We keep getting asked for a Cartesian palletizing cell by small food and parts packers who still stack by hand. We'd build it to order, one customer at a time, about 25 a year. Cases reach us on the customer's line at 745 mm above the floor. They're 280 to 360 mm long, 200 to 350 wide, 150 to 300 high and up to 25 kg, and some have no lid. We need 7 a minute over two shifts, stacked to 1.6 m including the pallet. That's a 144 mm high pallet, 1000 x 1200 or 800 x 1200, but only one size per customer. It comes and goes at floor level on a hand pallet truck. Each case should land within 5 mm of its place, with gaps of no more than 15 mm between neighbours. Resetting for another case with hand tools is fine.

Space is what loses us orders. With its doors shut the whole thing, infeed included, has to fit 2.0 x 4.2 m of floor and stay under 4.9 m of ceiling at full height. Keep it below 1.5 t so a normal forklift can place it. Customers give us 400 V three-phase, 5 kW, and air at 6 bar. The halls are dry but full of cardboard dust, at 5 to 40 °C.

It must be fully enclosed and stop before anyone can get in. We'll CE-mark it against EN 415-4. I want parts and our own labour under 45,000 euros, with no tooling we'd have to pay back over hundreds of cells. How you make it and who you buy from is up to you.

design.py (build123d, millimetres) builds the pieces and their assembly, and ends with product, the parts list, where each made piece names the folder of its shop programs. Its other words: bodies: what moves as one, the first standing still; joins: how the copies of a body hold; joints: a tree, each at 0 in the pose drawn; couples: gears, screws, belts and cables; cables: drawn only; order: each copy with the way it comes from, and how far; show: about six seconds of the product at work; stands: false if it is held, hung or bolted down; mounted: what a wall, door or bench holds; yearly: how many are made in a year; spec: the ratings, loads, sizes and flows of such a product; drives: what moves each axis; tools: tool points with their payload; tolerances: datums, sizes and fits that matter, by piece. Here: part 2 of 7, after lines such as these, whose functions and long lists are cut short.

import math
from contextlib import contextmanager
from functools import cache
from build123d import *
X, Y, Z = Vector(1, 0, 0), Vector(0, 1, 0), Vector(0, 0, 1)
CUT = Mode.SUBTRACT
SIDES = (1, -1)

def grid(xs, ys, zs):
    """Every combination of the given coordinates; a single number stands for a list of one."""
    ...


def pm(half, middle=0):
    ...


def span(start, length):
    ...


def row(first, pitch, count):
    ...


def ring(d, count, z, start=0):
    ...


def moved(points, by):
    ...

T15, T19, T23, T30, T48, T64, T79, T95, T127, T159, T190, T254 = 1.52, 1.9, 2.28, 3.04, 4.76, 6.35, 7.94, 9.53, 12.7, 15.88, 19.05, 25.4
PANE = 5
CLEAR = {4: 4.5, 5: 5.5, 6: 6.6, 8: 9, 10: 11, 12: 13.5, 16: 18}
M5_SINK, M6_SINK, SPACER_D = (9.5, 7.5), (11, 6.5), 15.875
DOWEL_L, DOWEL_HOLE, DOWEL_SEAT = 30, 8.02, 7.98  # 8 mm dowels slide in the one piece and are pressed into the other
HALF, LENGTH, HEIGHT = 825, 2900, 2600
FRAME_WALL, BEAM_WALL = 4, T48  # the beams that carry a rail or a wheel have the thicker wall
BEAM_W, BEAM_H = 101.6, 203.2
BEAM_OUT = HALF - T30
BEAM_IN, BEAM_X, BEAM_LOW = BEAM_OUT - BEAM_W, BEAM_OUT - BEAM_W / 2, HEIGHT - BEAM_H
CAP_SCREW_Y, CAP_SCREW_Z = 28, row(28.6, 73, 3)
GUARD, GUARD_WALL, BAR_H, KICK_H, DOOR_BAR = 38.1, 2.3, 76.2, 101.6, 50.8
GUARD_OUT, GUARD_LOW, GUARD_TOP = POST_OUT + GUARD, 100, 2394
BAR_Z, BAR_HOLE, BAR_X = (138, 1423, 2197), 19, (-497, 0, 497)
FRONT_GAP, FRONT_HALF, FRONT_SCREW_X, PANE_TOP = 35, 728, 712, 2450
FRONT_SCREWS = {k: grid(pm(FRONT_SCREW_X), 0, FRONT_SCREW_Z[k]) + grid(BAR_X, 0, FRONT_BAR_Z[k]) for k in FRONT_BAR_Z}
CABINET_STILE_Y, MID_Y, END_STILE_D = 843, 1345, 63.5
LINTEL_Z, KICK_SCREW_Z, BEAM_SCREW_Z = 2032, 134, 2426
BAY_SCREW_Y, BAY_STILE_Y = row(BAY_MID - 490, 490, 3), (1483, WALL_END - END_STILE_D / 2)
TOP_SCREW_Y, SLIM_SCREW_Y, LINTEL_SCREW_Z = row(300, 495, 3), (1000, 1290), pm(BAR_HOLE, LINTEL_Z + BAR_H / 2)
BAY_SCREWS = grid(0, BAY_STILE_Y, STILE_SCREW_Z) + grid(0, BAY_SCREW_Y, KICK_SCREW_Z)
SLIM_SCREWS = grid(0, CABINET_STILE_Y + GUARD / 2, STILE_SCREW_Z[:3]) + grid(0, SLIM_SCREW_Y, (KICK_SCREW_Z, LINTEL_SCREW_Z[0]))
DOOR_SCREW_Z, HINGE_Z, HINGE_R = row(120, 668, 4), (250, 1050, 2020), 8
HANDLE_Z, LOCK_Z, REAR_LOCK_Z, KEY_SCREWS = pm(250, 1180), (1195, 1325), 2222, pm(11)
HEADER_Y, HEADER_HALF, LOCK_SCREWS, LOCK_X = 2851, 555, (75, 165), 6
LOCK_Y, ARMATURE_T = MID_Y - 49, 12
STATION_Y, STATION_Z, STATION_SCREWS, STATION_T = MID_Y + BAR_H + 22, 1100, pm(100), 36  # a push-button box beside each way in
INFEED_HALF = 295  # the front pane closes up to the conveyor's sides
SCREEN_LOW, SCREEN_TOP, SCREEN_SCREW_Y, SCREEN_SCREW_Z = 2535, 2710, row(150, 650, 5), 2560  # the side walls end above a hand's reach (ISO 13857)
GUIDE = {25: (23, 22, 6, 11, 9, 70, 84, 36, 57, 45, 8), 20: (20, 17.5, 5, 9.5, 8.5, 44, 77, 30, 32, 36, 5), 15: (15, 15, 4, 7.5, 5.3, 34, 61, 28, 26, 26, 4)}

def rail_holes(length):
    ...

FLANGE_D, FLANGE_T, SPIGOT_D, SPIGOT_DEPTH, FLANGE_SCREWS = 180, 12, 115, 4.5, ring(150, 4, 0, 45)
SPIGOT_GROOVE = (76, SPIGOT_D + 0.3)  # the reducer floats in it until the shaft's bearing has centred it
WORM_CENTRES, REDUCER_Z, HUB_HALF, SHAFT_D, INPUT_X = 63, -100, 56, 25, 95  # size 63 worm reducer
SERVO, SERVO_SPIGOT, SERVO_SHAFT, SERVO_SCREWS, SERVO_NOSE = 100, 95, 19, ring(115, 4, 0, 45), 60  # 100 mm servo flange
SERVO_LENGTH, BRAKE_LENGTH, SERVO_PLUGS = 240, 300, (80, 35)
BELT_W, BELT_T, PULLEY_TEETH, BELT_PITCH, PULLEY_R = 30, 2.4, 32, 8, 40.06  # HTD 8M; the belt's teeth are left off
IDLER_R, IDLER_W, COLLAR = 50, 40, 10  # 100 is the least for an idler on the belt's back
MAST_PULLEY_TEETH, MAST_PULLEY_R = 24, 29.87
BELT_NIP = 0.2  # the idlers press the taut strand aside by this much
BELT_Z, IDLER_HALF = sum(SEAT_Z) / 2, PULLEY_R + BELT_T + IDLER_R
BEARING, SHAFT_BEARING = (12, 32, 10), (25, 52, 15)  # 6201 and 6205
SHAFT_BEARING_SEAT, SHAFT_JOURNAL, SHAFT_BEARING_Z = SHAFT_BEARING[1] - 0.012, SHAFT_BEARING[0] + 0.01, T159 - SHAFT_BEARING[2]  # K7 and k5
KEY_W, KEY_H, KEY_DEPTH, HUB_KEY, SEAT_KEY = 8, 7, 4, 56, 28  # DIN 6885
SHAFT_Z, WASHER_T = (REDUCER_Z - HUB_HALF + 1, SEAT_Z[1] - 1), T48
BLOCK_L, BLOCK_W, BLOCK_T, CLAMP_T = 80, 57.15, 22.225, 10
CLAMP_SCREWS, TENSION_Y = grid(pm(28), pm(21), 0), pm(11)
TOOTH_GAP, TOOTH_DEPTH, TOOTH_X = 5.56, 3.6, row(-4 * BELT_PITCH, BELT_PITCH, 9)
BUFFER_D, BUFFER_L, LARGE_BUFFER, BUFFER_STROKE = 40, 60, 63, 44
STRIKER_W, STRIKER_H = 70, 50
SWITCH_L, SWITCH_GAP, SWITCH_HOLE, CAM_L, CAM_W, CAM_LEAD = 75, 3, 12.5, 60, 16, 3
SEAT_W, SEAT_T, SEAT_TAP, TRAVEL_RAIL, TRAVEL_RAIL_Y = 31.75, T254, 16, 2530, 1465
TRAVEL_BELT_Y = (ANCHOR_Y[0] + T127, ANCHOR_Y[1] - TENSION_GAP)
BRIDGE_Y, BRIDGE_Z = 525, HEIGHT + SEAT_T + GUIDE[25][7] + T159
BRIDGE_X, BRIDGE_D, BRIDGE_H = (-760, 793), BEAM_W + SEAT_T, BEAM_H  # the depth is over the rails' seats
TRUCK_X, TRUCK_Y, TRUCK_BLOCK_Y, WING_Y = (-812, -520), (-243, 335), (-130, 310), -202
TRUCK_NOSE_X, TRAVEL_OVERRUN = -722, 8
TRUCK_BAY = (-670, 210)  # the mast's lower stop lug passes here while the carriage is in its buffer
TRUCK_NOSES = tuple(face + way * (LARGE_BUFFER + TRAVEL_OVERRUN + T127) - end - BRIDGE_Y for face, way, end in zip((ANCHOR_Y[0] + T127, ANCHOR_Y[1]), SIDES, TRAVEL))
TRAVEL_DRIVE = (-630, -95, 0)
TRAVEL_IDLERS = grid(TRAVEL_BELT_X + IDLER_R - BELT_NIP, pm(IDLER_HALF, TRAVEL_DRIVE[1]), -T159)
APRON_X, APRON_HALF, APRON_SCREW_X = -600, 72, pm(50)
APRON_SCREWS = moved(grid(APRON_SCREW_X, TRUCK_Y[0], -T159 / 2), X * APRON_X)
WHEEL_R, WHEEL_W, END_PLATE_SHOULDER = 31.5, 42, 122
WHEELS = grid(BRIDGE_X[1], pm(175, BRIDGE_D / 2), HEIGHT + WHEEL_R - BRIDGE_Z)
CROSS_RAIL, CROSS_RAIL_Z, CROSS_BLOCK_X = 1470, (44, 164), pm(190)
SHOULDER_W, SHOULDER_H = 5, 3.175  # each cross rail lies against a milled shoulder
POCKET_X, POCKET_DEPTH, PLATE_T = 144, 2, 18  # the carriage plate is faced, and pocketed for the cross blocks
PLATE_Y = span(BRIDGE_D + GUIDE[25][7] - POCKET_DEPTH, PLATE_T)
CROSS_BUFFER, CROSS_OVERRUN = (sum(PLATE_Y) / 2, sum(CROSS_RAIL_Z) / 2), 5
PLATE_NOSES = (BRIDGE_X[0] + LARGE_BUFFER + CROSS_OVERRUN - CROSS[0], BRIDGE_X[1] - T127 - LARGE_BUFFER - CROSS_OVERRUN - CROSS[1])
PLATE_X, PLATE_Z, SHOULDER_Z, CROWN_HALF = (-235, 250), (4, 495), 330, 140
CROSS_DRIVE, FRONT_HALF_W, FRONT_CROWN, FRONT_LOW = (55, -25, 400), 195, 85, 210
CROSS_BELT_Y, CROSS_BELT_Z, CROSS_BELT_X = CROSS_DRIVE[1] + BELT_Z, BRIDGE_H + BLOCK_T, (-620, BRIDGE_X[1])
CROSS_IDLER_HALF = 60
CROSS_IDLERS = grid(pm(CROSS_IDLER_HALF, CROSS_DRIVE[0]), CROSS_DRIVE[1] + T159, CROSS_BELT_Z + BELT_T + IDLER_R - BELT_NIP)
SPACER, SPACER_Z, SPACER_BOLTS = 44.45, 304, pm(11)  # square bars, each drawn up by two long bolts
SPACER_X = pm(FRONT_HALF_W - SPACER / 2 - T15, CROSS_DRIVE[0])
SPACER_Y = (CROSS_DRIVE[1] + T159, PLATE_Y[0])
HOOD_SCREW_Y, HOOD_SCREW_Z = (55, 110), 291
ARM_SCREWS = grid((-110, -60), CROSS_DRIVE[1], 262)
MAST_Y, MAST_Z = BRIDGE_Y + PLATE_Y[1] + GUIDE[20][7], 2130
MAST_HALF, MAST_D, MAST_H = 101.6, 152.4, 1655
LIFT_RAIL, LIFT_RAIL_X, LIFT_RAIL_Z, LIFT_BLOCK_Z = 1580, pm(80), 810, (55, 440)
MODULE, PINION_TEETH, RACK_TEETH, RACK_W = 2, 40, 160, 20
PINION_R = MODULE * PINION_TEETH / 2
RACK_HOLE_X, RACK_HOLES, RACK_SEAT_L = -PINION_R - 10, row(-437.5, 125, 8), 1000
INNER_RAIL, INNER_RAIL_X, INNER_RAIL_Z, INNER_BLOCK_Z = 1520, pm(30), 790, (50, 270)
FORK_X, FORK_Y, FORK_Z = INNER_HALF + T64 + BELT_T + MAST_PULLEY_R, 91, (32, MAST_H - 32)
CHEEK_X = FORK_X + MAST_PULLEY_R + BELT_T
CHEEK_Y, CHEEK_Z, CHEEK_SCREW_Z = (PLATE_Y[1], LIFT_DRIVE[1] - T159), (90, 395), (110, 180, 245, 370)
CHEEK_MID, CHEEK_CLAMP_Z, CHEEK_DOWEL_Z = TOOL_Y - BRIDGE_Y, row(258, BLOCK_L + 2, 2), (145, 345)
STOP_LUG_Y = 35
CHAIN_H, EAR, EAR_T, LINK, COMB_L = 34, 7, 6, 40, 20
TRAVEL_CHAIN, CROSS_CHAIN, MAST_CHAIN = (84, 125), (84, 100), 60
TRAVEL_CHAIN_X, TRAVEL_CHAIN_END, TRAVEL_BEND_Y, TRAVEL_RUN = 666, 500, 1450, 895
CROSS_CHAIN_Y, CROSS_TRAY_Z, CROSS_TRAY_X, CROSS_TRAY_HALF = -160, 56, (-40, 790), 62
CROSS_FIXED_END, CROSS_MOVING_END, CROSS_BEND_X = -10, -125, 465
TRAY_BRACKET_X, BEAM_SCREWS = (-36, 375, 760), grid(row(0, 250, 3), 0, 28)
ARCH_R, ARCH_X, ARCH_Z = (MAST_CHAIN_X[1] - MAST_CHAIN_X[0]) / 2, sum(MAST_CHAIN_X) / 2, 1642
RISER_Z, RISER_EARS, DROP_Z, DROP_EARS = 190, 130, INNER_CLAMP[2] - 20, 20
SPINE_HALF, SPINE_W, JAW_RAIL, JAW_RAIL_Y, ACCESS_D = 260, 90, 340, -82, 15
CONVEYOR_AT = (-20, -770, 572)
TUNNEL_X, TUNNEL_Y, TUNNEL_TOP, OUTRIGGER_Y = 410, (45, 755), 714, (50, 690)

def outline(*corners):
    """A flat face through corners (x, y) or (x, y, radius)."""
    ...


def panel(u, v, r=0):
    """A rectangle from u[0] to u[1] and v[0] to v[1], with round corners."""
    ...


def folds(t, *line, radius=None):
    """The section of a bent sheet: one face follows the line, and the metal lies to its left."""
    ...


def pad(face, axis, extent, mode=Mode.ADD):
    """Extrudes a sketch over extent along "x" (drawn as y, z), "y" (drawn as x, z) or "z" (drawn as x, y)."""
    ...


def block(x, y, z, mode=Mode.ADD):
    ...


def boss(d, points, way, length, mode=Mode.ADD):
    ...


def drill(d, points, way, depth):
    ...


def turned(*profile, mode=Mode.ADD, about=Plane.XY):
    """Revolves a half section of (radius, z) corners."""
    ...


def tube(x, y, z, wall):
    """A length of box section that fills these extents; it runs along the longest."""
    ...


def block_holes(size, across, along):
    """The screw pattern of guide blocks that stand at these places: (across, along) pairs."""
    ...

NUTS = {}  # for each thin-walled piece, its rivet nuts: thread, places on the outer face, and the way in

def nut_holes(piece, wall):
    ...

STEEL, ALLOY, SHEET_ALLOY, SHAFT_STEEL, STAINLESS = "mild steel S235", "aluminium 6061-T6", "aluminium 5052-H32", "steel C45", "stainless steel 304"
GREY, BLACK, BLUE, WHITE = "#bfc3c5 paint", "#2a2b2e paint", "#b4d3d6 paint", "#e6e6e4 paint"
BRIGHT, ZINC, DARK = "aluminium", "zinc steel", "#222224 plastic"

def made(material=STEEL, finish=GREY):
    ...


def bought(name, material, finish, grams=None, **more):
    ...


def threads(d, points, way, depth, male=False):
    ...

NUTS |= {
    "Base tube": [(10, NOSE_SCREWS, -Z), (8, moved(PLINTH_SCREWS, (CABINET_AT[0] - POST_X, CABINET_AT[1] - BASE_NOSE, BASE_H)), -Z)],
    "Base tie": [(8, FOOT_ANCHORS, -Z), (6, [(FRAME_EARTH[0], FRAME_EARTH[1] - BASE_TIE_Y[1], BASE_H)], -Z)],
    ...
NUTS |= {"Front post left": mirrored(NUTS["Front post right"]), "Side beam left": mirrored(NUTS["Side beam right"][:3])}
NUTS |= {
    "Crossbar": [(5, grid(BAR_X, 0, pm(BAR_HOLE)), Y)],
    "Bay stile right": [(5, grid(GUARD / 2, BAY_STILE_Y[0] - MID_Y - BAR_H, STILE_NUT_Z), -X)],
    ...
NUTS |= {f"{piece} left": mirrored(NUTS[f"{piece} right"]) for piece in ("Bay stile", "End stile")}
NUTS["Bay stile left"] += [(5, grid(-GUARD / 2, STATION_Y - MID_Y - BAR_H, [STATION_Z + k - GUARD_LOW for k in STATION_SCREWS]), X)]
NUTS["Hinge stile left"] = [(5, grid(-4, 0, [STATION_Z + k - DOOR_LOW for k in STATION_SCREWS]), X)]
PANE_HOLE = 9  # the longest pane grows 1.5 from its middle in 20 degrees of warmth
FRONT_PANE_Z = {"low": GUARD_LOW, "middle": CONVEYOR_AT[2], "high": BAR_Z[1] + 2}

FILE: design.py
def front_pane(which, *corners):
    """Corners and screws are given from the floor; the origin is in the middle of the pane's lower edge."""
    low = FRONT_PANE_Z[which]
    with BuildPart() as p:
        pad(outline(*[(x, z - low, 6) for x, z in corners]), "y", (0, PANE))
        drill(PANE_HOLE, moved(FRONT_SCREWS[which], (0, 0, -low)), Y, PANE)
    return p.part


@made("PC", "clear")
def make_front_pane_low():
    low, top = FRONT_PANE_Z["low"], FRONT_PANE_Z["middle"] - 8
    return front_pane("low", (-FRONT_HALF, low), (FRONT_HALF, low), (FRONT_HALF, top), (-FRONT_HALF, top))


@made("PC", "clear")
def make_front_pane_middle():
    low, top, (left, right), roof = FRONT_PANE_Z["middle"], BAR_Z[1] - 2, pm(INFEED_HALF, CONVEYOR_AT[0]), CONVEYOR_AT[2] + TUNNEL_TOP
    return front_pane("middle", (-FRONT_HALF, low), (left, low), (left, roof), (right, roof), (right, low), (FRONT_HALF, low), (FRONT_HALF, top), (-FRONT_HALF, top))


@made("PC", "clear")
def make_front_pane_high():
    right = [(FRONT_HALF, FRONT_PANE_Z["high"]), (FRONT_HALF, 2245), (660, 2245), (660, PANE_TOP)]
    return front_pane("high", *right, *[(-x, z) for x, z in right[::-1]])


SIDE_PANES = {  # front edge, rear edge, lower edge, upper edge, screws into the guard frame, screws into the beam
    "Bay pane": (BAY_STILE_Y[0] - 15, BAY_STILE_Y[1] + 15, 110, PANE_TOP, BAY_SCREWS, grid(0, BAY_SCREW_Y, BEAM_SCREW_Z)),
    "Slim pane": (CABINET_STILE_Y + 5, MID_Y - 10, 110, LINTEL_Z + 35, SLIM_SCREWS, []),
    "Top pane": (262, MID_Y - 10, LINTEL_Z + 41, PANE_TOP, grid(0, TOP_SCREW_Y, LINTEL_SCREW_Z[1]), grid(0, TOP_SCREW_Y, BEAM_SCREW_Z))}


def side_pane(name):
    front, rear, low, top, on_guard, on_beam = SIDE_PANES[name]
    with BuildPart() as p:
        pad(panel((0, rear - front), (0, top - low), 6), "x", (0, PANE))
        drill(PANE_HOLE, moved(on_guard + on_beam, (0, -front, -low)), X, PANE)
    return p.part


@made("PC", "clear")
def make_bay_pane():
    return side_pane("Bay pane")


@made("PC", "clear")
def make_slim_pane():
    return side_pane("Slim pane")


@made("PC", "clear")
def make_top_pane():
    return side_pane("Top pane")


@made(SHEET_ALLOY, GREY)
def make_side_screen():
    """It carries the side wall on above the beam, past the bridge's wheels; its ends are notched for the beam's caps."""
    notch, step, top = CAP_SCREW_Y + 20, HEIGHT + 2 - SCREEN_LOW, SCREEN_TOP - SCREEN_LOW
    with BuildPart() as p:
        pad(outline((notch, 0), (LENGTH - notch, 0), (LENGTH - notch, step), (LENGTH, step), (LENGTH, top, 6), (0, top, 6), (0, step), (notch, step)), "x", pm(T30 / 2))
        drill(CLEAR[6], grid(-T30 / 2, SCREEN_SCREW_Y, SCREEN_SCREW_Z - SCREEN_LOW), X, T30)
    return p.part


def bush(outside, bore, length, edge=0.4):
    r, b = outside / 2, bore / 2
    with BuildPart() as p:
        turned((b, 0), (r - edge, 0), (r, edge), (r, length - edge), (r - edge, length), (b, length))
    return p.part


@made(ALLOY, BRIGHT)
def make_front_spacer():
    return bush(SPACER_D, CLEAR[5], FRONT_GAP)


@made(ALLOY, BRIGHT)
def make_side_spacer():
    return bush(SPACER_D, CLEAR[5], GUARD_OUT - BEAM_OUT)


def tube_plug(width, depth):
    with BuildPart() as p:
        pad(panel(pm(width / 2), pm(depth / 2), 2 * GUARD_WALL), "z", (0, 2))
        for wall, mode in ((GUARD_WALL - 0.02, Mode.ADD), (2 * GUARD_WALL, CUT)):
            pad(panel(pm(width / 2 - wall), pm(depth / 2 - wall), GUARD_WALL), "z", (-8, 0), mode)
    return p.part


@bought("ribbed plug for tube 38.1 x 76.2", "LDPE", DARK)
def make_stile_plug():
    return tube_plug(GUARD, BAR_H)


@bought("ribbed plug for tube 50.8 x 38.1", "LDPE", DARK)
def make_door_plug():
    return tube_plug(DOOR_BAR, GUARD)


@bought("ribbed plug for tube 38.1 x 38.1", "LDPE", DARK)
def make_header_plug():
    return tube_plug(GUARD, GUARD)


HINGE = "weld-on hinge 16 x 100 with a fixed pin"


@bought(HINGE, "steel", BLACK, 90)
def make_hinge_pin():
    with BuildPart() as p:
        turned((0, -50), (HINGE_R, -50, 6), (HINGE_R, 0), (4, 0), (4, 43), (HINGE_R, 43), (HINGE_R, 50, 6), (0, 50))
        block((-14, 0), (-HINGE_R, -HINGE_R + 4), (-42, -2))
    return p.part


@bought(HINGE, "steel", BLACK, 70)
def make_hinge_socket():
    with BuildPart() as p:
        turned((4.05, 0), (HINGE_R, 0), (HINGE_R, 42.8), (4.05, 42.8))
        block((0, 14), (-HINGE_R, -HINGE_R + 3.5), (2, 42))
    return p.part


HANDLE_FEET = grid(0, 0, [z - sum(HANDLE_Z) / 2 for z in HANDLE_Z])


@bought("tube handle 35 x 600", "aluminium", BRIGHT, 520, threads=threads(6, HANDLE_FEET, Y, 16))
def make_door_handle():
    with BuildPart() as p:
        turned((0, -300), (17.5, -300, 4), (17.5, 300, 4), (0, 300), about=Plane((0, 52, 0)))
        boss(20, HANDLE_FEET, Y, 45)
        drill(6, HANDLE_FEET, Y, 16)
    return p.part


INTERLOCK = "coded safety interlock 24 V, holding magnet 500 N while powered, latching magnet 30 N"


@bought(INTERLOCK, "PA6", "#b9bcbe plastic", 380)
def make_interlock():
    with BuildPart() as p:
        pad(panel((50, 180), pm(24), 4), "z", (0, 46))
        drill(CLEAR[5], grid(LOCK_SCREWS, 0, 0), Z, 46)
    return p.part


@bought(INTERLOCK, "PA6", "#c81e1e plastic", 90)
def make_interlock_head():
    with BuildPart() as p:
        pad(panel(pm(24), (0, 46), 4), "x", (0, 50))
    return p.part


@bought("coded armature plate for the interlock", "steel", "#b9bcbe paint", 160)
def make_interlock_key():
    with BuildPart() as p:
        pad(panel(pm(22), pm(22), 4), "y", (-ARMATURE_T, 0))
        drill(CLEAR[5], grid(0, 0, KEY_SCREWS), -Y, ARMATURE_T)
        drill(9.5, grid(0, -ARMATURE_T, KEY_SCREWS), Y, 6)
    return p.part


@bought("door station 24 V with emergency stop 2 NC, request-to-enter button and reset key switch", "ABS", "#e3c417 plastic", 280)
def make_door_station():
    with BuildPart() as p:
        pad(panel(pm(17), pm(110), 4), "x", (0, STATION_T))
        turned((0, 0), (11, 0), (11, 14), (16, 16), (16, 28, 6), (0, 30), about=Plane((STATION_T, 0, 55), z_dir=X))
        boss(22, grid(STATION_T, 0, (0, -50)), X, 8)
        drill(CLEAR[5], grid(0, 0, STATION_SCREWS), X, STATION_T)
        drill(10, grid(4, 0, STATION_SCREWS), X, STATION_T)
    return p.part


# ================================================================ linear guides: the rail lies along x on z = 0
def rail_section(size, play=0):
    half, top = GUIDE[size][0] / 2 + play, GUIDE[size][1] + play
    right = [(half, 0), (half, 0.35 * top), (half - 2.5, 0.48 * top), (half - 2.5, 0.6 * top), (half, 0.73 * top), (half, top - 1), (half - 1, top)]
    return outline(*right, *[(-y, z) for y, z in right[::-1]])


def rail(size, length):
    _, height, screw, sink, depth = GUIDE[size][:5]
    with BuildPart() as p:
        pad(rail_section(size), "x", pm(length / 2))
        drill(CLEAR[screw], grid(rail_holes(length), 0, 0), Z, height)
        drill(sink, grid(rail_holes(length), 0, height), -Z, depth)
    return p.part


def block_taps(size):
    return [(along, across, GUIDE[size][7]) for across, along in block_holes(size, [0], [0])]


BLOCK_THREAD = {25: 12, 20: 8, 15: 7}


def guide_block(size):
    width, length, height, _, along, screw = GUIDE[size][5:]
    with BuildPart() as p:
        block(pm(length / 2), pm(min(width, 48) / 2 - 0.5), (4.5, height - 1))  # end caps and wipers
        block(pm(along / 2 + 7), pm(width / 2), (height - 14 if width > 48 else 4, height))
        pad(rail_section(size, 0.05), "x", pm(length / 2), CUT)
        drill(screw, block_taps(size), -Z, BLOCK_THREAD[size])
    return p.part


def guide_name(size):
    return f"profile rail guide size {size} with ball blocks"


def block_entry(size, grams):
    return bought(guide_name(size), "steel", "steel", grams, threads=threads(GUIDE[size][10], block_taps(size), -Z, BLOCK_THREAD[size]))


@bought(guide_name(25), "steel", "steel", 8100)
def make_travel_rail():
    return rail(25, TRAVEL_RAIL)


@bought(guide_name(25), "steel", "steel", 4700)
def make_cross_rail():
    return rail(25, CROSS_RAIL)


@bought(guide_name(20), "steel", "#cfd2d4 paint", 3500)
def make_lift_rail():
    return rail(20, LIFT_RAIL)


@bought(guide_name(15), "steel", "steel", 2200)
def make_inner_rail():
    return rail(15, INNER_RAIL)


@bought(guide_name(20), "steel", "steel", 750)
def make_jaw_rail():
    return rail(20, JAW_RAIL)


@block_entry(25, 590)
def make_large_block():
    return guide_block(25)


@block_entry(20, 300)
def make_middle_block():
    return guide_block(20)


@block_entry(15, 180)
def make_small_block():
    return guide_block(15)


# ================================================================ worm reducers, size 63
def input_plane(hand):
    """On the reducer's motor flange, z along the worm into the housing."""
    return Plane((hand * INPUT_X, WORM_CENTRES, REDUCER_Z), x_dir=Z * hand, z_dir=X * -hand)


def input_taps(hand):
    return [tuple(input_plane(hand).from_local_coords(s)) for s in SERVO_SCREWS]


def reducer(hand):
    middle, faces = Plane((0, 0, REDUCER_Z)), pm(51.5, REDUCER_Z)
    with BuildPart() as p:
        pad(panel(pm(72), (-72, 102), 8), "z", faces)
        for face, way in zip(faces, SIDES):
            pad(panel(pm(64), (-64, 92), 8), "z", sorted((face, face + way * 9)), CUT)
        for y in (-72, 102):
            block(pm(72), pm(6, y), pm(34, REDUCER_Z), CUT)
        for x in pm(72):
            block(pm(7, x), (-58, 28), pm(36, REDUCER_Z), CUT)
        turned((0, -53), (40, -53), (40, -50), (56, -50), (58, -40), (58, 60), (50, 70), (62, 100 - FLANGE_T), (FLANGE_D / 2, 100 - FLANGE_T), (FLANGE_D / 2, 100),
               (SPIGOT_D / 2 - 0.04, 100), (SPIGOT_D / 2 - 0.04, 103.5), (SPIGOT_D / 2 - 0.5, 104), (0, 104), about=middle)
        turned((0, 0), (68, 0), (68, 14), (45, 20), (34, 30), (34, 168), (26, 168), (26, 172), (0, 172), about=input_plane(hand))
        boss(14, ring(112, 4, faces[0] + 1, 45), Z, 10)
        boss(12, [(0, 96, REDUCER_Z)], Y, 9)  # oil plug
        drill(6.8, ring(95, 8, REDUCER_Z - 50, 22.5), Z, 10)
        drill(7, grid(pm(58), (-60, 90), faces[0]), Z, 14)
        turned((0, -54), (20.05, -54), (20.05, -16.1), (54, -16.1), (54, 16.1), (20.05, 16.1), (20.05, 58), (46, 72), (46, 105), (0, 105), about=middle, mode=CUT)
        turned((0, 0), (SERVO_SPIGOT / 2 + 0.02, 0), (SERVO_SPIGOT / 2 + 0.02, 5), (13, 5), (13, 7.9), (16.05, 7.9), (16.05, 160.1), (0, 160.1), about=input_plane(hand), mode=CUT)
        drill(CLEAR[10], FLANGE_SCREWS, -Z, FLANGE_T)
        drill(8, input_taps(hand), X * -hand, 14)
    return p.part


def reducer_entry(name, hand, grams):
    return bought(name, "aluminium", "#d4d6d7 paint", grams, threads=threads(8, input_taps(hand), X * -hand, 14))


def keyed_bore(d, width, reach, extent):
    drill(d, [(0, 0, extent[0])], Z, extent[1] - extent[0])
    block((0, reach), pm(width / 2), extent, CUT)


def worm_wheel():
    with BuildPart() as p:
        turned((0, -HUB_HALF), (20, -HUB_HALF), (20, -16), (50, -16), (50, 16), (20, 16), (20, HUB_HALF), (0, HUB_HALF))
        keyed_bore(SHAFT_D, KEY_W, SHAFT_D / 2 + 3.3, pm(HUB_HALF))
    return p.part


def worm():
    with BuildPart() as p:
        turned((0, 8), (16, 8), (16, 55), (12.5, 58), (12.5, 135), (16, 138), (16, 160), (0, 160))
        keyed_bore(SERVO_SHAFT, 6, SERVO_SHAFT / 2 + 2.8, (8, 50))
    return p.part


AXIS_REDUCER = "worm gearbox size 63, ratio 10"
# The lift needs 70 N m to hold its load, 110 N m to speed it up, and 240 N m when the brake falls
LIFT_REDUCER = "servo worm gearbox size 63, ratio 20, for 200 Nm in cyclic duty and 480 Nm in an emergency stop"


@reducer_entry(AXIS_REDUCER, 1, 3900)
def make_axis_reducer():
    return reducer(1)


@bought(AXIS_REDUCER, "bronze", "steel", 1600)
def make_axis_worm_wheel():
    return worm_wheel()


@bought(AXIS_REDUCER, "steel", "steel", 700)
def make_axis_worm():
    return worm()


@reducer_entry(LIFT_REDUCER, -1, 8500)
def make_lift_reducer():
    return reducer(-1)


@bought(LIFT_REDUCER, "bronze", "steel", 1600)
def make_lift_worm_wheel():
    return worm_wheel()


@bought(LIFT_REDUCER, "steel", "steel", 700)
def make_lift_worm():
    return worm()


# ================================================================ servo motors: flange on z = 0, shaft along +z, plugs toward +y
def servo_section(size, corner):
    half = size / 2
    quarter = [(half, corner - 6), (corner + 4, corner - 6), (corner - 6, corner + 4), (corner - 6, half)]
    return outline(*[(x, y) for k in range(4) for x, y in [((a, b), (-b, a), (-a, -b), (b, -a))[k] for a, b in quarter]])


def servo_flange():
    with BuildPart() as p:
        pad(panel(pm(SERVO / 2), pm(SERVO / 2), 6), "z", (-10, 0))
        pad(servo_section(SERVO, 35), "z", (-SERVO_NOSE, -10))
        boss(SERVO_SPIGOT, [(0, 0, 0)], Z, 3)
        drill(CLEAR[8], SERVO_SCREWS, -Z, 10)
        drill(20.1, [(0, 0, 3)], -Z, SERVO_NOSE + 3)
    return p.part


def servo_stator(length):
    with BuildPart() as p:
        pad(servo_section(SERVO, 35), "z", (-length + 12, -SERVO_NOSE))
        turned((0, -length), (42, -length), (45, -length + 12), (0, -length + 12))
        turned((0, -SERVO_NOSE), (27, -SERVO_NOSE), (27, -170), (36, -170), (36, -length + 45), (10.05, -length + 45), (10.05, -length + 30),
               (22, -length + 30), (22, -length + 12), (0, -length + 12), mode=CUT)
    return p.part


def servo_rotor(length, brake):
    """Shaft, magnets, brake disc and encoder disc."""
    with BuildPart() as p:
        turned((0, 45), (SERVO_SHAFT / 2 - 0.5, 45), (SERVO_SHAFT / 2, 44.5), (SERVO_SHAFT / 2, 5), (10, 5), (10, -SERVO_NOSE - 0.1), (26, -SERVO_NOSE - 0.1), (26, -165),
               (10, -165), (10, -length + 20), (19, -length + 20), (19, -length + 18), (0, -length + 18))
        if brake:
            boss(68, [(0, 0, -215)], Z, 8)
        block((0, SERVO_SHAFT / 2 + 2.5), pm(3), (12, 42))
    return p.part


def servo_plug():
    with BuildPart() as p:
        block(pm(13), (0, 6), pm(13))
        boss(21, [(0, 0, 0)], Y, 42)
        turned((0, 12), (11, 12, 6), (11, -22), (13, -22), (13, -42), (9, -46), (9, -58), (0, -58), about=Plane((0, 46, 0)))
    return p.part


def encoder_plug():
    with BuildPart() as p:
        block(pm(11), (0, 4), pm(11))
        boss(17, [(0, 0, 0)], Y, 20)
        turned((0, 10), (9, 10, 5), (9, -16), (10.5, -16), (10.5, -32), (7, -35), (7, -44), (0, -44), about=Plane((0, 21, 0)))
    return p.part


AXIS_SERVO = "AC servo motor 400 V 1 kW, 3.2 Nm, 3000 rpm, safe absolute encoder"
LIFT_SERVO = "AC servo motor 400 V 2 kW, 6.4 Nm, 3000 rpm, safe absolute encoder, 24 V brake 12 Nm"


@bought(AXIS_SERVO, "steel", "#26272a paint", 2900)
def make_axis_stator():
    return servo_stator(SERVO_LENGTH)


@bought(AXIS_SERVO, "aluminium", BRIGHT, 700)
def make_axis_servo_flange():
    return servo_flange()


@bought(AXIS_SERVO, "steel", "steel", 1200)
def make_axis_rotor():
    return servo_rotor(SERVO_LENGTH, False)


@bought(AXIS_SERVO, "zinc", "chrome", 110)
def make_axis_power_plug():
    return servo_plug()


@bought(AXIS_SERVO, "zinc", "chrome", 70)
def make_axis_encoder_plug():
    return encoder_plug()


@bought(LIFT_SERVO, "steel", "#26272a paint", 4300)
def make_lift_stator():
    return servo_stator(BRAKE_LENGTH)


@bought(LIFT_SERVO, "aluminium", BRIGHT, 700)
def make_lift_servo_flange():
    return servo_flange()


@bought(LIFT_SERVO, "steel", "steel", 1700)
def make_lift_rotor():
    return servo_rotor(BRAKE_LENGTH, True)


@bought(LIFT_SERVO, "zinc", "chrome", 110)
def make_lift_power_plug():
    return servo_plug()


@bought(LIFT_SERVO, "zinc", "chrome", 70)
def make_lift_encoder_plug():
    return encoder_plug()


# ================================================================ shafts, pulleys, idlers and belts
KEYS = ((REDUCER_Z, HUB_KEY), (BELT_Z, SEAT_KEY))
SHAFT_FIT, SHAFT_SHOULDER, SHAFT_TAP = SHAFT_D - 0.02, 31.75, 24


def key_slot(middle, length):
    return panel(pm(KEY_W / 2), pm(length / 2, middle), KEY_W / 2)


@made(SHAFT_STEEL, "steel")
def make_drive_shaft():
    (low, top), r, big, hub = SHAFT_Z, SHAFT_FIT / 2, SHAFT_SHOULDER / 2, REDUCER_Z + HUB_HALF
    with BuildPart() as p:
        turned((0, low), (r - 1, low), (r, low + 1), (r, hub), (big, hub), (big, SHAFT_BEARING_Z), (SHAFT_JOURNAL / 2, SHAFT_BEARING_Z), (SHAFT_JOURNAL / 2, T159 - 1), (r, T159),
               (r, top - 1), (r - 1, top), (0, top))
        pad([key_slot(*key) for key in KEYS], "x", (SHAFT_D / 2 - KEY_DEPTH, big), CUT)
        drill(10, [(0, 0, low)], Z, SHAFT_TAP)
        drill(10, [(0, 0, top)], -Z, SHAFT_TAP)
    return p.part


def key(length):
    with BuildPart() as p:
        pad(key_slot(0, length), "x", (0, KEY_H))
    return p.part


@bought("parallel key DIN 6885 A 8 x 7 x 56", "steel", "steel")
def make_hub_key():
    return key(HUB_KEY)


@bought("parallel key DIN 6885 A 8 x 7 x 28", "steel", "steel")
def make_seat_key():
    return key(SEAT_KEY)


SHAFT_BEARING_SPLIT = 34.4


@bought("BEARING 6205", "steel", "steel")
def make_shaft_bearing_inner_ring():
    return bush(SHAFT_BEARING_SPLIT, SHAFT_BEARING[0], SHAFT_BEARING[2], 0.05)


@bought("BEARING 6205", "steel", "steel")
def make_shaft_bearing_outer_ring():
    return bush(SHAFT_BEARING[1], SHAFT_BEARING_SPLIT + 0.1, SHAFT_BEARING[2], 0.6)


@made(SHAFT_STEEL, "steel")
def make_pulley_spacer():
    return bush(SHAFT_SHOULDER, SHAFT_D, COLLAR, 0.3)


@made(finish=ZINC)
def make_end_washer():
    with BuildPart() as p:
        boss(36, [(0, 0, 0)], Z, WASHER_T)
        drill(CLEAR[10], [(0, 0, 0)], Z, WASHER_T)
    return p.part


def toothed_rim(r, teeth, low):
    boss(2 * r, [(0, 0, low)], Z, IDLER_W)
    drill(5.2, ring(2 * r - 1.6, teeth, low + 4), Z, IDLER_W - 8)
    boss(2 * r + 4, grid(0, 0, (low + 2.5, low + IDLER_W - 4)), Z, 1.5)


@bought("timing pulley HTD 32-8M-30, bore 25 with keyway", "steel", "blackened steel")
def make_pulley():
    with BuildPart() as p:
        toothed_rim(PULLEY_R, PULLEY_TEETH, -IDLER_W / 2)
        keyed_bore(SHAFT_D, KEY_W, SHAFT_D / 2 + 3.3, pm(IDLER_W / 2))
    return p.part


PRESSURE_ANGLE, BACKLASH = math.radians(20), 0.15


def gear_teeth(module, teeth, extent):
    """A spur gear about z, with a tooth on +x."""
    pitch = module * teeth / 2
    base, root, tip = pitch * math.cos(PRESSURE_ANGLE), pitch - 1.25 * module, pitch + module
    involute = lambda a: math.tan(a) - a
    half_angle = lambda r: (math.pi * module - BACKLASH) / 4 / pitch + involute(PRESSURE_ANGLE) - involute(math.acos(min(1, base / r)))
    point = lambda r, a: (r * math.cos(a), r * math.sin(a))
    edges = []
    for middle in row(0, 2 * math.pi / teeth, teeth):
        rising, falling = ([point(r, middle + side * half_angle(r)) for r in (root, pitch, tip)] for side in (-1, 1))
        edges += [Edge.make_three_point_arc(*rising), Edge.make_line(rising[2], falling[2]), Edge.make_three_point_arc(*falling),
                  Edge.make_line(falling[0], point(root, middle + 2 * math.pi / teeth - half_angle(root)))]
    pad(Face(Wire(edges)), "z", extent)


def rack_teeth(module, first, count):
    """Corners of teeth that point to +x from the pitch line x = 0; a gap lies at 0, and the teeth begin at gap number first."""
    step, root = math.pi * module, -1.25 * module
    flank = lambda x: (step - BACKLASH) / 4 - x * math.tan(PRESSURE_ANGLE)
    return [(x, z + side * flank(x)) for z in row((first + 0.5) * step, step, count) for x, side in ((root, -1), (module, -1), (module, 1), (root, 1))]


@bought("spur gear module 2, 40 teeth, hardened, bore 25 with keyway", "steel", "blackened steel")
def make_pinion():
    with BuildPart() as p:
        gear_teeth(MODULE, PINION_TEETH, (IDLER_W / 2 - RACK_W, IDLER_W / 2))
        boss(50, [(0, 0, -IDLER_W / 2)], Z, IDLER_W - RACK_W)
        keyed_bore(SHAFT_D, KEY_W, SHAFT_D / 2 + 3.3, pm(IDLER_W / 2))
    return p.part


@bought("gear rack module 2, 20 x 20 x 1005, hardened teeth, drilled", "steel", "blackened steel")
def make_rack():
    teeth = rack_teeth(MODULE, -RACK_TEETH // 2, RACK_TEETH)
    with BuildPart() as p:
        pad(outline(*teeth, (MODULE - RACK_W, teeth[-1][1]), (MODULE - RACK_W, teeth[0][1])), "y", (0, RACK_W))
        holes = grid(RACK_HOLE_X + PINION_R, RACK_W, RACK_HOLES)
        drill(CLEAR[6], holes, -Y, RACK_W)
        drill(11, holes, -Y, 7)
    return p.part


# The outer rings turn under the belt's pull, in aluminium: their seats are P7, and the bearings are ordered with C3 play
IDLER_BORE, IDLER_SEAT, SLEEVE_D, SLEEVE_BORE = 27, BEARING[1] - 0.028, 17.462, 12.2


@made(ALLOY, BRIGHT)
def make_idler():
    r, seat, width, waist = IDLER_R, IDLER_SEAT / 2, BEARING[2], IDLER_BORE / 2
    near = [(waist, width), (seat, width), (seat, 0.4), (seat + 0.4, 0), (r - 1, 0), (r, 1)]
    with BuildPart() as p:
        turned(*near, *[(x, IDLER_W - z) for x, z in near[::-1]])
    return p.part


@bought("toothed idler HTD 24-8M-30, flanged, bored P7 for two bearings 6201", "aluminium", BRIGHT)
def make_mast_pulley():
    with BuildPart() as p:
        toothed_rim(MAST_PULLEY_R, MAST_PULLEY_TEETH, 0)
        drill(IDLER_BORE, [(0, 0, 0)], Z, IDLER_W)
        drill(IDLER_SEAT, grid(0, 0, (0, IDLER_W - BEARING[2])), Z, BEARING[2])
    return p.part


@made(SHAFT_STEEL, "steel")
def make_idler_sleeve():
    return bush(SLEEVE_D, SLEEVE_BORE, IDLER_W - 2 * BEARING[2], 0.3)


@made(SHAFT_STEEL, "steel")
def make_idler_collar():
    """Its wide foot takes the idler's overhang; its nose touches the inner ring only."""
    bore, nose, foot = SLEEVE_BORE / 2, SLEEVE_D / 2, SHAFT_SHOULDER / 2
    with BuildPart() as p:
        turned((bore, 0), (foot - 0.3, 0), (foot, 0.3), (foot, COLLAR - 2), (nose, COLLAR - 2), (nose, COLLAR - 0.3), (nose - 0.3, COLLAR), (bore, COLLAR))
    return p.part


BEARING_SPLIT = 18.4


@bought("BEARING 6201", "steel", "steel")
def make_bearing_inner_ring():
    return bush(BEARING_SPLIT, BEARING[0], BEARING[2], 0.05)


@bought("BEARING 6201", "steel", "steel")
def make_bearing_outer_ring():
    return bush(BEARING[1], BEARING_SPLIT + 0.1, BEARING[2], 0.3)


def belt_entry(name):
    return bought(name, "TPU", "black rubber", flexible=True)


def strand(length):
    with BuildPart() as p:
        block((0, length), pm(BELT_W / 2), (0, BELT_T))
    return p.part


def omega_lean(rise, half):
    """The angle by which each leg of the loop closes in under the pulley; the idlers stand half to each side of it, and rise below it."""
    return math.atan2(rise, half) - math.acos(IDLER_HALF / math.hypot(rise, half))


def omega(rise, half):
    """The part of an open belt that leaves the straight strand, passes an idler, the pulley and the other idler; origin on the pulley."""
    lean, starts = omega_lean(rise, half), []
    with BuildPart() as p:
        with BuildSketch():
            with BuildLine():
                for on_pulley, on_idler in ((PULLEY_R, IDLER_R + BELT_T), (PULLEY_R + BELT_T, IDLER_R)):
                    start = -math.asin((IDLER_R - BELT_NIP - 0.3) / on_idler)
                    wraps = [[(side * (half - on_idler * math.cos(a)), on_idler * math.sin(a) - rise) for a in (start, (start + lean) / 2, lean)] for side in SIDES]
                    tangents = [(side * on_pulley * math.cos(lean), -on_pulley * math.sin(lean)) for side in SIDES]
                    ThreePointArc(tangents[0], (0, on_pulley), tangents[1])
                    for wrap, tangent in zip(wraps, tangents):
                        ThreePointArc(*wrap)
                        Line(wrap[2], tangent)
                    starts.append([wrap[0] for wrap in wraps])
                for ends in zip(*starts):
                    Line(*ends)
            make_face()
        extrude(amount=BELT_W / 2, both=True)
    return p.part


def open_belt(length):
    """It is bought to the next 0.1 m, and cut to its clamps."""
    return f"open timing belt HTD 8M-30, high-flex steel cord, {math.ceil(length / 100) / 10} m"


def omega_length(ends, rise, half):
    lean, leg = omega_lean(rise, half), math.sqrt(rise ** 2 + half ** 2 - IDLER_HALF ** 2)
    return ends[1] - ends[0] - 2 * half + 2 * leg + (math.pi + 2 * lean) * IDLER_HALF


# Each open belt is drawn as its straight strand and the loop that travels along it
TRAVEL_OMEGA, CROSS_OMEGA = (TRAVEL_DRIVE[0] - TRAVEL_IDLERS[0][0], IDLER_HALF), (CROSS_DRIVE[2] - CROSS_IDLERS[0][2], CROSS_IDLER_HALF)
TRAVEL_BELT, CROSS_BELT = open_belt(omega_length(TRAVEL_BELT_Y, *TRAVEL_OMEGA)), open_belt(omega_length(CROSS_BELT_X, *CROSS_OMEGA))


@belt_entry(TRAVEL_BELT)
def make_travel_belt():
    return strand(TRAVEL_BELT_Y[1] - TRAVEL_BELT_Y[0])


@belt_entry(TRAVEL_BELT)
def make_travel_belt_loop():
    return omega(*TRAVEL_OMEGA)


@belt_entry(CROSS_BELT)
def make_cross_belt():
    return strand(CROSS_BELT_X[1] - CROSS_BELT_X[0])


@belt_entry(CROSS_BELT)
def make_cross_belt_loop():
    return omega(*CROSS_OMEGA)


@belt_entry(open_belt(2 * (FORK_Z[1] - FORK_Z[0]) + MAST_PULLEY_TEETH * BELT_PITCH))
def make_mast_belt():  # each end lies with nine teeth under a clamp of its own on the carriage; drawn as a closed loop
    with BuildPart() as p:
        for r, mode in ((MAST_PULLEY_R + BELT_T, Mode.ADD), (MAST_PULLEY_R, CUT)):
            pad(panel(pm(r), (-r, FORK_Z[1] - FORK_Z[0] + r), r), "y", pm(BELT_W / 2), mode)
    return p.part


@made(ALLOY, BRIGHT)
def make_belt_block():
    """The belt lies on z = 0 with its teeth in the grooves, under a clamping plate laid smooth side down; the tension screws enter at -x."""
    with BuildPart() as p:
        block(pm(BLOCK_L / 2), pm(BLOCK_W / 2), (-BLOCK_T, 0))
        pad([panel(pm(TOOTH_GAP / 2, x), pm((BELT_W + TOOTH_GAP) / 2), TOOTH_GAP / 2) for x in TOOTH_X], "z", (-TOOTH_DEPTH, 0), CUT)
        drill(6, CLAMP_SCREWS, -Z, BLOCK_T)
        drill(8, grid(-BLOCK_L / 2, TENSION_Y, -BLOCK_T / 2), X, 28)
    return p.part


def clamp_plate(hole):
    with BuildPart() as p:
        pad(panel(pm(BLOCK_L / 2), pm(28), 2), "z", (0, CLAMP_T))
        drill(hole, CLAMP_SCREWS, Z, CLAMP_T)
    return p.part


@bought("belt clamping plate 8M-30", "aluminium", BRIGHT)
def make_belt_clamp():
    return clamp_plate(CLEAR[6])


@bought("belt clamping plate 8M-30, tapped", "aluminium", BRIGHT, threads=threads(6, CLAMP_SCREWS, Z, CLAMP_T))
def make_tapped_belt_clamp():
    return clamp_plate(6)


@bought("polyurethane buffer 40 x 60, M8 stud", "rubber", "black rubber", 95, threads=threads(8, [(0, 0, 0)], -Z, 10, True))
def make_buffer():
    with BuildPart() as p:
        turned((0, -10), (4, -10), (4, 0), (BUFFER_D / 2, 0), (BUFFER_D / 2 - 2, BUFFER_L, 6), (0, BUFFER_L))
    return p.part

@bought(f"cellular polyurethane buffer {LARGE_BUFFER} x {LARGE_BUFFER} on a steel base, M10 stud, 250 J in {BUFFER_STROKE} mm", "rubber", "black rubber", 230, threads=threads(10, [(0, 0, 0)], -Z, 12, True))
def make_large_buffer():
    r = LARGE_BUFFER / 2
    with BuildPart() as p:
        turned((0, -12), (5, -12), (5, 0), (r, 0), (r, 5), (r - 3, LARGE_BUFFER, 8), (0, LARGE_BUFFER))
    return p.part


SWITCH_THREAD, SWITCH_NUT_T = {"d": 12, "pitch": 1, "from": [0, 0, 0]}, 4


def barrel_sensor():
    """Origin on the sensing face."""
    with BuildPart() as p:
        turned((0, 0), (5.5, 0), (6, 0.5), (6, SWITCH_L - 0.5), (5.5, SWITCH_L), (0, SWITCH_L))
    return p.part


BARREL_THREAD = [{"male": True, **SWITCH_THREAD, "to": [0, 0, SWITCH_L]}]


@bought("inductive proximity switch M12 x 1, 24 V, NC, range 6 mm", "brass", "chrome", 45, threads=BARREL_THREAD)
def make_limit_switch():
    return barrel_sensor()


@bought("diffuse photocell M12 x 1, 24 V, range set up to 1.2 m", "brass", "chrome", 40, threads=BARREL_THREAD)
def make_pallet_sensor():
    return barrel_sensor()


@bought("thin lock nut M12 x 1", "brass", "chrome", threads=[{"male": False, **SWITCH_THREAD, "to": [0, 0, SWITCH_NUT_T]}])
def make_thin_nut():
    with BuildPart() as p:
        hexagon(17, (0, SWITCH_NUT_T))
        drill(12, [(0, 0, 0)], Z, SWITCH_NUT_T)
    return p.part


# ================================================================ cable chains: an end length lies along x with its ears on z = 0
# The links that roll from one run into the other are drawn as a bend whose two legs slide in the end lengths
def chain_ears(width, at):
    return grid(at, pm(width / 2 + EAR), 0)


def chain_end(width, length, ears_at=20, hole=CLEAR[5]):
    with BuildPart() as p:
        block((0, length), pm(width / 2), (0, CHAIN_H))
        block(pm(10, ears_at), pm(width / 2 + 2 * EAR - 1), (0, EAR_T))
        block((0, length), pm(width / 2 - 1), (1, CHAIN_H - 1), CUT)
        block((-COMB_L, 12), pm(width / 2), (CHAIN_H - 1, CHAIN_H + 3))  # the comb that the cables are tied to
        pad([panel((-COMB_L, -4), pm(2, y)) for y in row(12 - width / 2, 12, width // 12 - 1)], "z", (CHAIN_H - 1, CHAIN_H + 3), CUT)
        if gaps := [panel(span(x, LINK / 2), pm(width / 2 - 8)) for x in range(15, length - LINK, LINK) if abs(x - ears_at) > LINK]:
            pad(gaps, "z", (0, CHAIN_H), CUT)
        drill(hole, chain_ears(width, ears_at), Z, EAR_T)
    return p.part


def chain_bend(width, radius, lower, upper):
    """The bend lies about y on the +x side; its legs run toward -x."""
    def hairpin(half):
        out, inside = radius + half, radius - half
        return outline((-lower, -out), (out, -out, out), (out, out, out), (-upper, out), (-upper, inside), (inside, inside, inside), (inside, -inside, inside), (-lower, -inside))
    half, slot = CHAIN_H / 2 - 1.1, pm(width / 2 - 8)
    with BuildPart() as p:
        pad(hairpin(half), "y", pm(width / 2 - 1.1))
        pad(hairpin(half - 2), "y", pm(width / 2 - 4), CUT)
        gaps = [panel((-x - LINK / 2, -x), pm(CHAIN_H, side * radius)) for side, leg in ((-1, lower), (1, upper)) for x in range(15, leg - LINK, LINK)]
        gaps += [Rot(0, 0, a) * panel(pm(CHAIN_H, radius), pm(LINK / 5)) for a in row(-75, 25, 7)]
        pad(gaps, "y", slot, CUT)
    return p.part


TRAVEL_CHAIN_NAME, CROSS_CHAIN_NAME, MAST_CHAIN_NAME = (f"energy chain {size}, with strain-relief combs" for size in ("84 x 34, R125", "84 x 34, R100", "60 x 34, R92"))
TRAVEL_EARS, CROSS_RUNS, CROSS_LEGS, RISER_L, DROP_L, ARCH_LEGS = 45, (245, 360), (470, 470), 545, 485, (880, 880)


@bought(TRAVEL_CHAIN_NAME, "PA6", DARK, 1100)
def make_travel_chain_fixed():
    return chain_end(TRAVEL_CHAIN[0], TRAVEL_RUN)


@bought(TRAVEL_CHAIN_NAME, "PA6", DARK, 2400)
def make_travel_chain_bend():
    return chain_bend(*TRAVEL_CHAIN, 1000, TRAVEL_BEND_Y - TRAVEL_CHAIN_END)


@bought(TRAVEL_CHAIN_NAME, "PA6", DARK, 120)
def make_travel_chain_moving():
    return chain_end(TRAVEL_CHAIN[0], TRAVEL_EARS + 11, TRAVEL_EARS)


@bought(CROSS_CHAIN_NAME, "PA6", DARK, 300)
def make_cross_chain_fixed():
    return chain_end(CROSS_CHAIN[0], CROSS_RUNS[0])


@bought(CROSS_CHAIN_NAME, "PA6", DARK, 900)
def make_cross_chain_bend():
    return chain_bend(*CROSS_CHAIN, *CROSS_LEGS)


@bought(CROSS_CHAIN_NAME, "PA6", DARK, 400, threads=threads(5, chain_ears(CROSS_CHAIN[0], 40), Z, EAR_T))
def make_cross_chain_moving():
    return chain_end(CROSS_CHAIN[0], CROSS_RUNS[1], 40, 5)


@bought(MAST_CHAIN_NAME, "PA6", DARK, 450)
def make_mast_chain_riser():
    return chain_end(MAST_CHAIN, RISER_L, RISER_EARS)


@bought(MAST_CHAIN_NAME, "PA6", DARK, 1000)
def make_mast_chain_arch():
    return chain_bend(MAST_CHAIN, ARCH_R, *ARCH_LEGS)


@bought(MAST_CHAIN_NAME, "PA6", DARK, 400, threads=threads(5, chain_ears(MAST_CHAIN, DROP_EARS), Z, EAR_T))
def make_mast_chain_drop():
    return chain_end(MAST_CHAIN, DROP_L, DROP_EARS, 5)


# ================================================================ bridge
TRUCK_SCREWS = [(x, y, 0) for x, y in block_holes(25, [-BEAM_X], TRUCK_BLOCK_Y)]
TRUCK_DOWELS = grid(GUIDE[25][5] / 2 + 4 - BEAM_X, TRUCK_BLOCK_Y, 0)  # the blocks' datum sides lie against them, which squares the bridge
TRUCK_SWITCH = (-738, 372, HEIGHT + T64 + SWITCH_GAP - BRIDGE_Z)
NUTS["Cross tray"] = [(5, chain_ears(CROSS_CHAIN[0], CROSS_FIXED_END + 20 - CROSS_TRAY_X[0]), -Z)]


@made()
def make_bridge_beam():
    with BuildPart() as p:
        tube(BRIDGE_X, (0, BEAM_W), (0, BRIDGE_H), BEAM_WALL)
        drill(19, grid((-220, -170), 0, (84, 132)), Y, BEAM_WALL)
        drill(5, BEAM_SCREWS, Y, BEAM_WALL)
        drill(5, grid(pm(TRAVEL_CHAIN[0] / 2 + EAR, TRAVEL_CHAIN_X), TRAVEL_CHAIN_END + TRAVEL_EARS - BRIDGE_Y, 0), Z, BEAM_WALL)
    return p.part


SHOULDER_AT = -GUIDE[25][0] / 2


@made()
def make_cross_seat():
    """Two are welded to the beam, and then milled and drilled together. Origin under the middle of the rail."""
    with BuildPart() as p:
        block(pm(CROSS_RAIL / 2), (-SEAT_T, 0), span(SHOULDER_AT - SHOULDER_W, SEAT_W))
        block(pm(CROSS_RAIL / 2), (0, SHOULDER_H), span(SHOULDER_AT - SHOULDER_W, SHOULDER_W))
        drill(6, grid(rail_holes(CROSS_RAIL), 0, 0), -Y, SEAT_TAP)
    return p.part


@made()
def make_striker():
    """It gives a large buffer a face to meet."""
    with BuildPart() as p:
        pad(panel(pm(STRIKER_W / 2), pm(STRIKER_H / 2), 6), "z", (0, T127))
    return p.part


def reducer_seat(centre, way, across):
    """The spigot's groove, the bearing's bore and the four threads for a reducer whose flange lies at centre; way leads into the plate."""
    face = Plane(centre, x_dir=across, z_dir=way)
    turned(*[(d / 2, z) for d, depths in zip(SPIGOT_GROOVE, ((SPIGOT_DEPTH, 0), (0, SPIGOT_DEPTH))) for z in depths], about=face, mode=CUT)
    drill(SHAFT_BEARING_SEAT, [centre], way, T159)
    drill(10, [face.from_local_coords(s) for s in FLANGE_SCREWS], way, T159)


@made()
def make_truck():
    (left, right), (front, rear), (nose, tail), side = TRUCK_X, TRUCK_Y, TRUCK_NOSES, TRUCK_NOSE_X
    with BuildPart() as p:
        pad(outline((left, nose, 8), (side, nose, 8), (side, front, 8), (right, front, 8), (right, BEAM_W, 30), (*TRUCK_BAY, 30), (side, rear, 20), (side, tail, 8), (left, tail, 8)), "z", (-T159, 0))
        reducer_seat(TRAVEL_DRIVE, -Z, X)
        drill(CLEAR[8], TRUCK_SCREWS, -Z, T159)
        drill(DOWEL_SEAT, TRUCK_DOWELS, -Z, T159)
        drill(12, TRAVEL_IDLERS, Z, T159)
        drill(5, APRON_SCREWS, Y, 12)
        drill(SWITCH_HOLE, [(*TRUCK_SWITCH[:2], 0)], -Z, T159)
    return p.part


@made()
def make_truck_wing():
    with BuildPart() as p:
        pad(outline((0, 60), (0, WING_Y), (40, WING_Y), (260, -95, 900), (560, -30), (560, 60)), "z", (-T95, 0))
    return p.part


@made()
def make_apron():
    with BuildPart() as p:
        pad(panel(pm(APRON_HALF), (-58, 14), 4), "y", (-T30, 0))
        drill(CLEAR[5], grid(APRON_SCREW_X, 0, 0), -Y, T30)
    return p.part


@made()
def make_bridge_cap():
    """Its tongue meets the carriage's buffer; the blocks are run on above and below it."""
    tip, (low, top) = CROSS_BUFFER[0] + STRIKER_W / 2, pm(23, CROSS_BUFFER[1])
    with BuildPart() as p:
        pad(outline((0, 0), (BRIDGE_D, 0), (BRIDGE_D, low, 6), (tip, low, 8), (tip, top, 8), (BRIDGE_D, top, 6), (BRIDGE_D, BRIDGE_H, 10), (0, BRIDGE_H, 12)), "x", (-T190, 0))
    return p.part


@made()
def make_end_plate():
    middle, low, step, top = BRIDGE_D / 2, WHEELS[0][2] - 23, END_PLATE_SHOULDER, BRIDGE_H + 28
    with BuildPart() as p:
        pad(outline((middle - 205, low, 10), (middle + 205, low, 10), (middle + 172, step, 8), (BRIDGE_D, step), (BRIDGE_D, BRIDGE_H, 8), (55, BRIDGE_H), (55, top, 4), (-8, top, 4), (-8, step),
                    (middle - 172, step, 8)), "x", (0, T127))
        pad([panel(pm(11, y), (5, 100), 6) for y in pm(93, middle)], "x", (0, T127), CUT)
        drill(CLEAR[12], moved(WHEELS, (-BRIDGE_X[1], 0, 0)), X, T127)
        drill(CLEAR[8], grid(0, [CROSS_BELT_Y + k for k in TENSION_Y], BRIDGE_H + BLOCK_T / 2), X, T127)
    return p.part


@made()
def make_tension_lug():
    with BuildPart() as p:
        pad(outline((-23, 0), (70, 0), (70, 12), (30, 32), (-23, 32, 4)), "x", (-T127, 0))
        drill(CLEAR[8], grid(0, TENSION_Y, BLOCK_T / 2), -X, T127)
    return p.part


@made()
def make_tray_bracket():
    top, tip = CROSS_TRAY_Z - T23, CROSS_CHAIN_Y - CROSS_TRAY_HALF + 6
    with BuildPart() as p:
        pad(outline((0, top), (tip, top), (tip, top - 8), (-30, 13), (0, 13)), "x", (0, T64))
    return p.part


@made(finish=WHITE)
def make_cross_tray():
    with BuildPart() as p:
        pad(folds(T23, (-CROSS_TRAY_HALF, 36), (-CROSS_TRAY_HALF, -T23), (CROSS_TRAY_HALF, -T23), (CROSS_TRAY_HALF, 36)), "x", (0, CROSS_TRAY_X[1] - CROSS_TRAY_X[0]))
        pad([panel(span(x, 25), pm(3.5, y), 3.5) for x in row(90, 45, 15) for y in row(-36, 24, 4)], "z", (-T23, 0), CUT)
        nut_holes("Cross tray", T23)
    return p.part


WHEEL = "polyurethane wheel 63 x 42 on ball bearings, with M12 axle"


@bought(WHEEL, "TPU", "#f08a32 plastic", 260)
def make_wheel():
    with BuildPart() as p:
        turned((10.05, 3), (WHEEL_R, 3, 3), (WHEEL_R, 3 + WHEEL_W, 3), (10.05, 3 + WHEEL_W))
    return p.part


@bought(WHEEL, "steel", "steel", 130, threads=threads(12, [(0, 0, 0)], Z, 24))
def make_wheel_axle():
    with BuildPart() as p:
        turned((0, 0), (14, 0), (14, 2.9), (10, 2.9), (10, 3.1 + WHEEL_W), (14, 3.1 + WHEEL_W), (14, 5 + WHEEL_W), (0, 5 + WHEEL_W))
        drill(12, [(0, 0, 0)], Z, 24)
    return p.part


# ================================================================ carriage
CROSS_SCREWS = [(x, PLATE_Y[1], z) for z, x in block_holes(25, CROSS_RAIL_Z, CROSS_BLOCK_X)]
LIFT_SCREWS = [(x, PLATE_Y[0], z) for x, z in block_holes(20, LIFT_RAIL_X, LIFT_BLOCK_Z)]
CHEEK_SCREWS = grid(pm(CHEEK_X + T159 / 2), 0, CHEEK_SCREW_Z)
CHEEK_DOWELS = grid(pm(CHEEK_X + T159 / 2), 0, CHEEK_DOWEL_Z)
SPACER_SCREWS = grid([x + k for x in SPACER_X for k in SPACER_BOLTS], 0, SPACER_Z)
CHEEK_CLAMPS = grid(CHEEK_X, MAST_Y + FORK_Y - BRIDGE_Y, CHEEK_CLAMP_Z)
RISER_SCREWS = grid(-CHEEK_X - T159, pm(MAST_CHAIN / 2 + EAR, CHEEK_MID), RISER_Z + RISER_EARS)
CHEEK_SWITCH = (-MAST_HALF - T64 - SWITCH_GAP, MAST_Y + MAST_D - 2 * T30 - CAM_W / 2 - BRIDGE_Y, 350)
PLATE_SWITCH = (-175, BEAM_W + T64 + SWITCH_GAP, sum(CROSS_RAIL_Z) / 2)
CHEEK_BUFFER_Y = MAST_Y + STOP_LUG_Y - BRIDGE_Y
# The top edge of each upper pocket is a ledge: the carriage hangs on its blocks by them, and they set the mast plumb
POCKETS = [(sorted((side * POCKET_X, side * (PLATE_NOSES[1] + 12))), z) for side in SIDES
           for z in ((PLATE_Z[0] - 12, CROSS_RAIL_Z[0] + GUIDE[25][5] / 2 + 3), (CROSS_RAIL_Z[1] - GUIDE[25][5] / 2 - 3, CROSS_RAIL_Z[1] + GUIDE[25][5] / 2))]


def carriage_blank(thickness):
    (left, right), (low, top), extent = PLATE_X, PLATE_Z, span(PLATE_Y[0], thickness)
    with BuildPart() as p:
        pad(outline((left, low), (right, low), (right, SHOULDER_Z), (CROWN_HALF, top), (-CROWN_HALF, top), (left, SHOULDER_Z)), "y", extent)
        pad(panel(PLATE_NOSES, (low, CROSS_BUFFER[1] + LARGE_BUFFER / 2 + 8), 6), "y", extent)  # carries the buffers
        pad(panel(pm(45), (130, 380), 20), "y", extent, CUT)
    return p.part


@made(ALLOY, GREY)
def make_carriage_plate():
    front = Y * PLATE_Y[0]
    with BuildPart() as p:
        add(carriage_blank(PLATE_T))
        pad([panel(x, z, 8) for x, z in POCKETS], "y", span(PLATE_Y[0], POCKET_DEPTH), CUT)
        drill(SWITCH_HOLE, [(PLATE_SWITCH[0], PLATE_Y[0], PLATE_SWITCH[2])], Y, PLATE_T)
        drill(CLEAR[8], CROSS_SCREWS, -Y, PLATE_T)
        drill(CLEAR[5], LIFT_SCREWS, Y, PLATE_T)
        drill(CLEAR[8], moved(CHEEK_SCREWS, front), Y, PLATE_T)
        drill(DOWEL_SEAT, moved(CHEEK_DOWELS, front), Y, PLATE_T)
        drill(8, moved(SPACER_SCREWS, front), Y, PLATE_T)
        for x, way in zip(PLATE_NOSES, (X, -X)):
            drill(10, [(x, *CROSS_BUFFER)], way, 16)
    return p.part


@made(ALLOY, GREY)
def make_drive_plate():
    (left, right), (crown_left, crown_right), face = pm(FRONT_HALF_W, CROSS_DRIVE[0]), pm(FRONT_CROWN, CROSS_DRIVE[0]), CROSS_DRIVE[1]
    with BuildPart() as p:
        pad(outline((left, FRONT_LOW, 8), (right, FRONT_LOW, 8), (right, SHOULDER_Z), (crown_right, PLATE_Z[1]), (crown_left, PLATE_Z[1]), (left, SHOULDER_Z)), "y", span(face, T159))
        reducer_seat(CROSS_DRIVE, Y, X)
        drill(12, CROSS_IDLERS, -Y, T159)
        drill(CLEAR[8], moved(SPACER_SCREWS, Y * face), Y, T159)
        drill(6, ARM_SCREWS, Y, T159)
    return p.part


@made(ALLOY, GREY)
def make_carriage_spacer():
    with BuildPart() as p:
        block(pm(SPACER / 2), SPACER_Y, pm(SPACER / 2, SPACER_Z))
        drill(CLEAR[8], grid(SPACER_BOLTS, SPACER_Y[0], SPACER_Z), Y, SPACER_Y[1] - SPACER_Y[0])
        for side in SIDES:
            drill(5, grid(side * SPACER / 2, HOOD_SCREW_Y, HOOD_SCREW_Z), X * -side, 12)
    return p.part
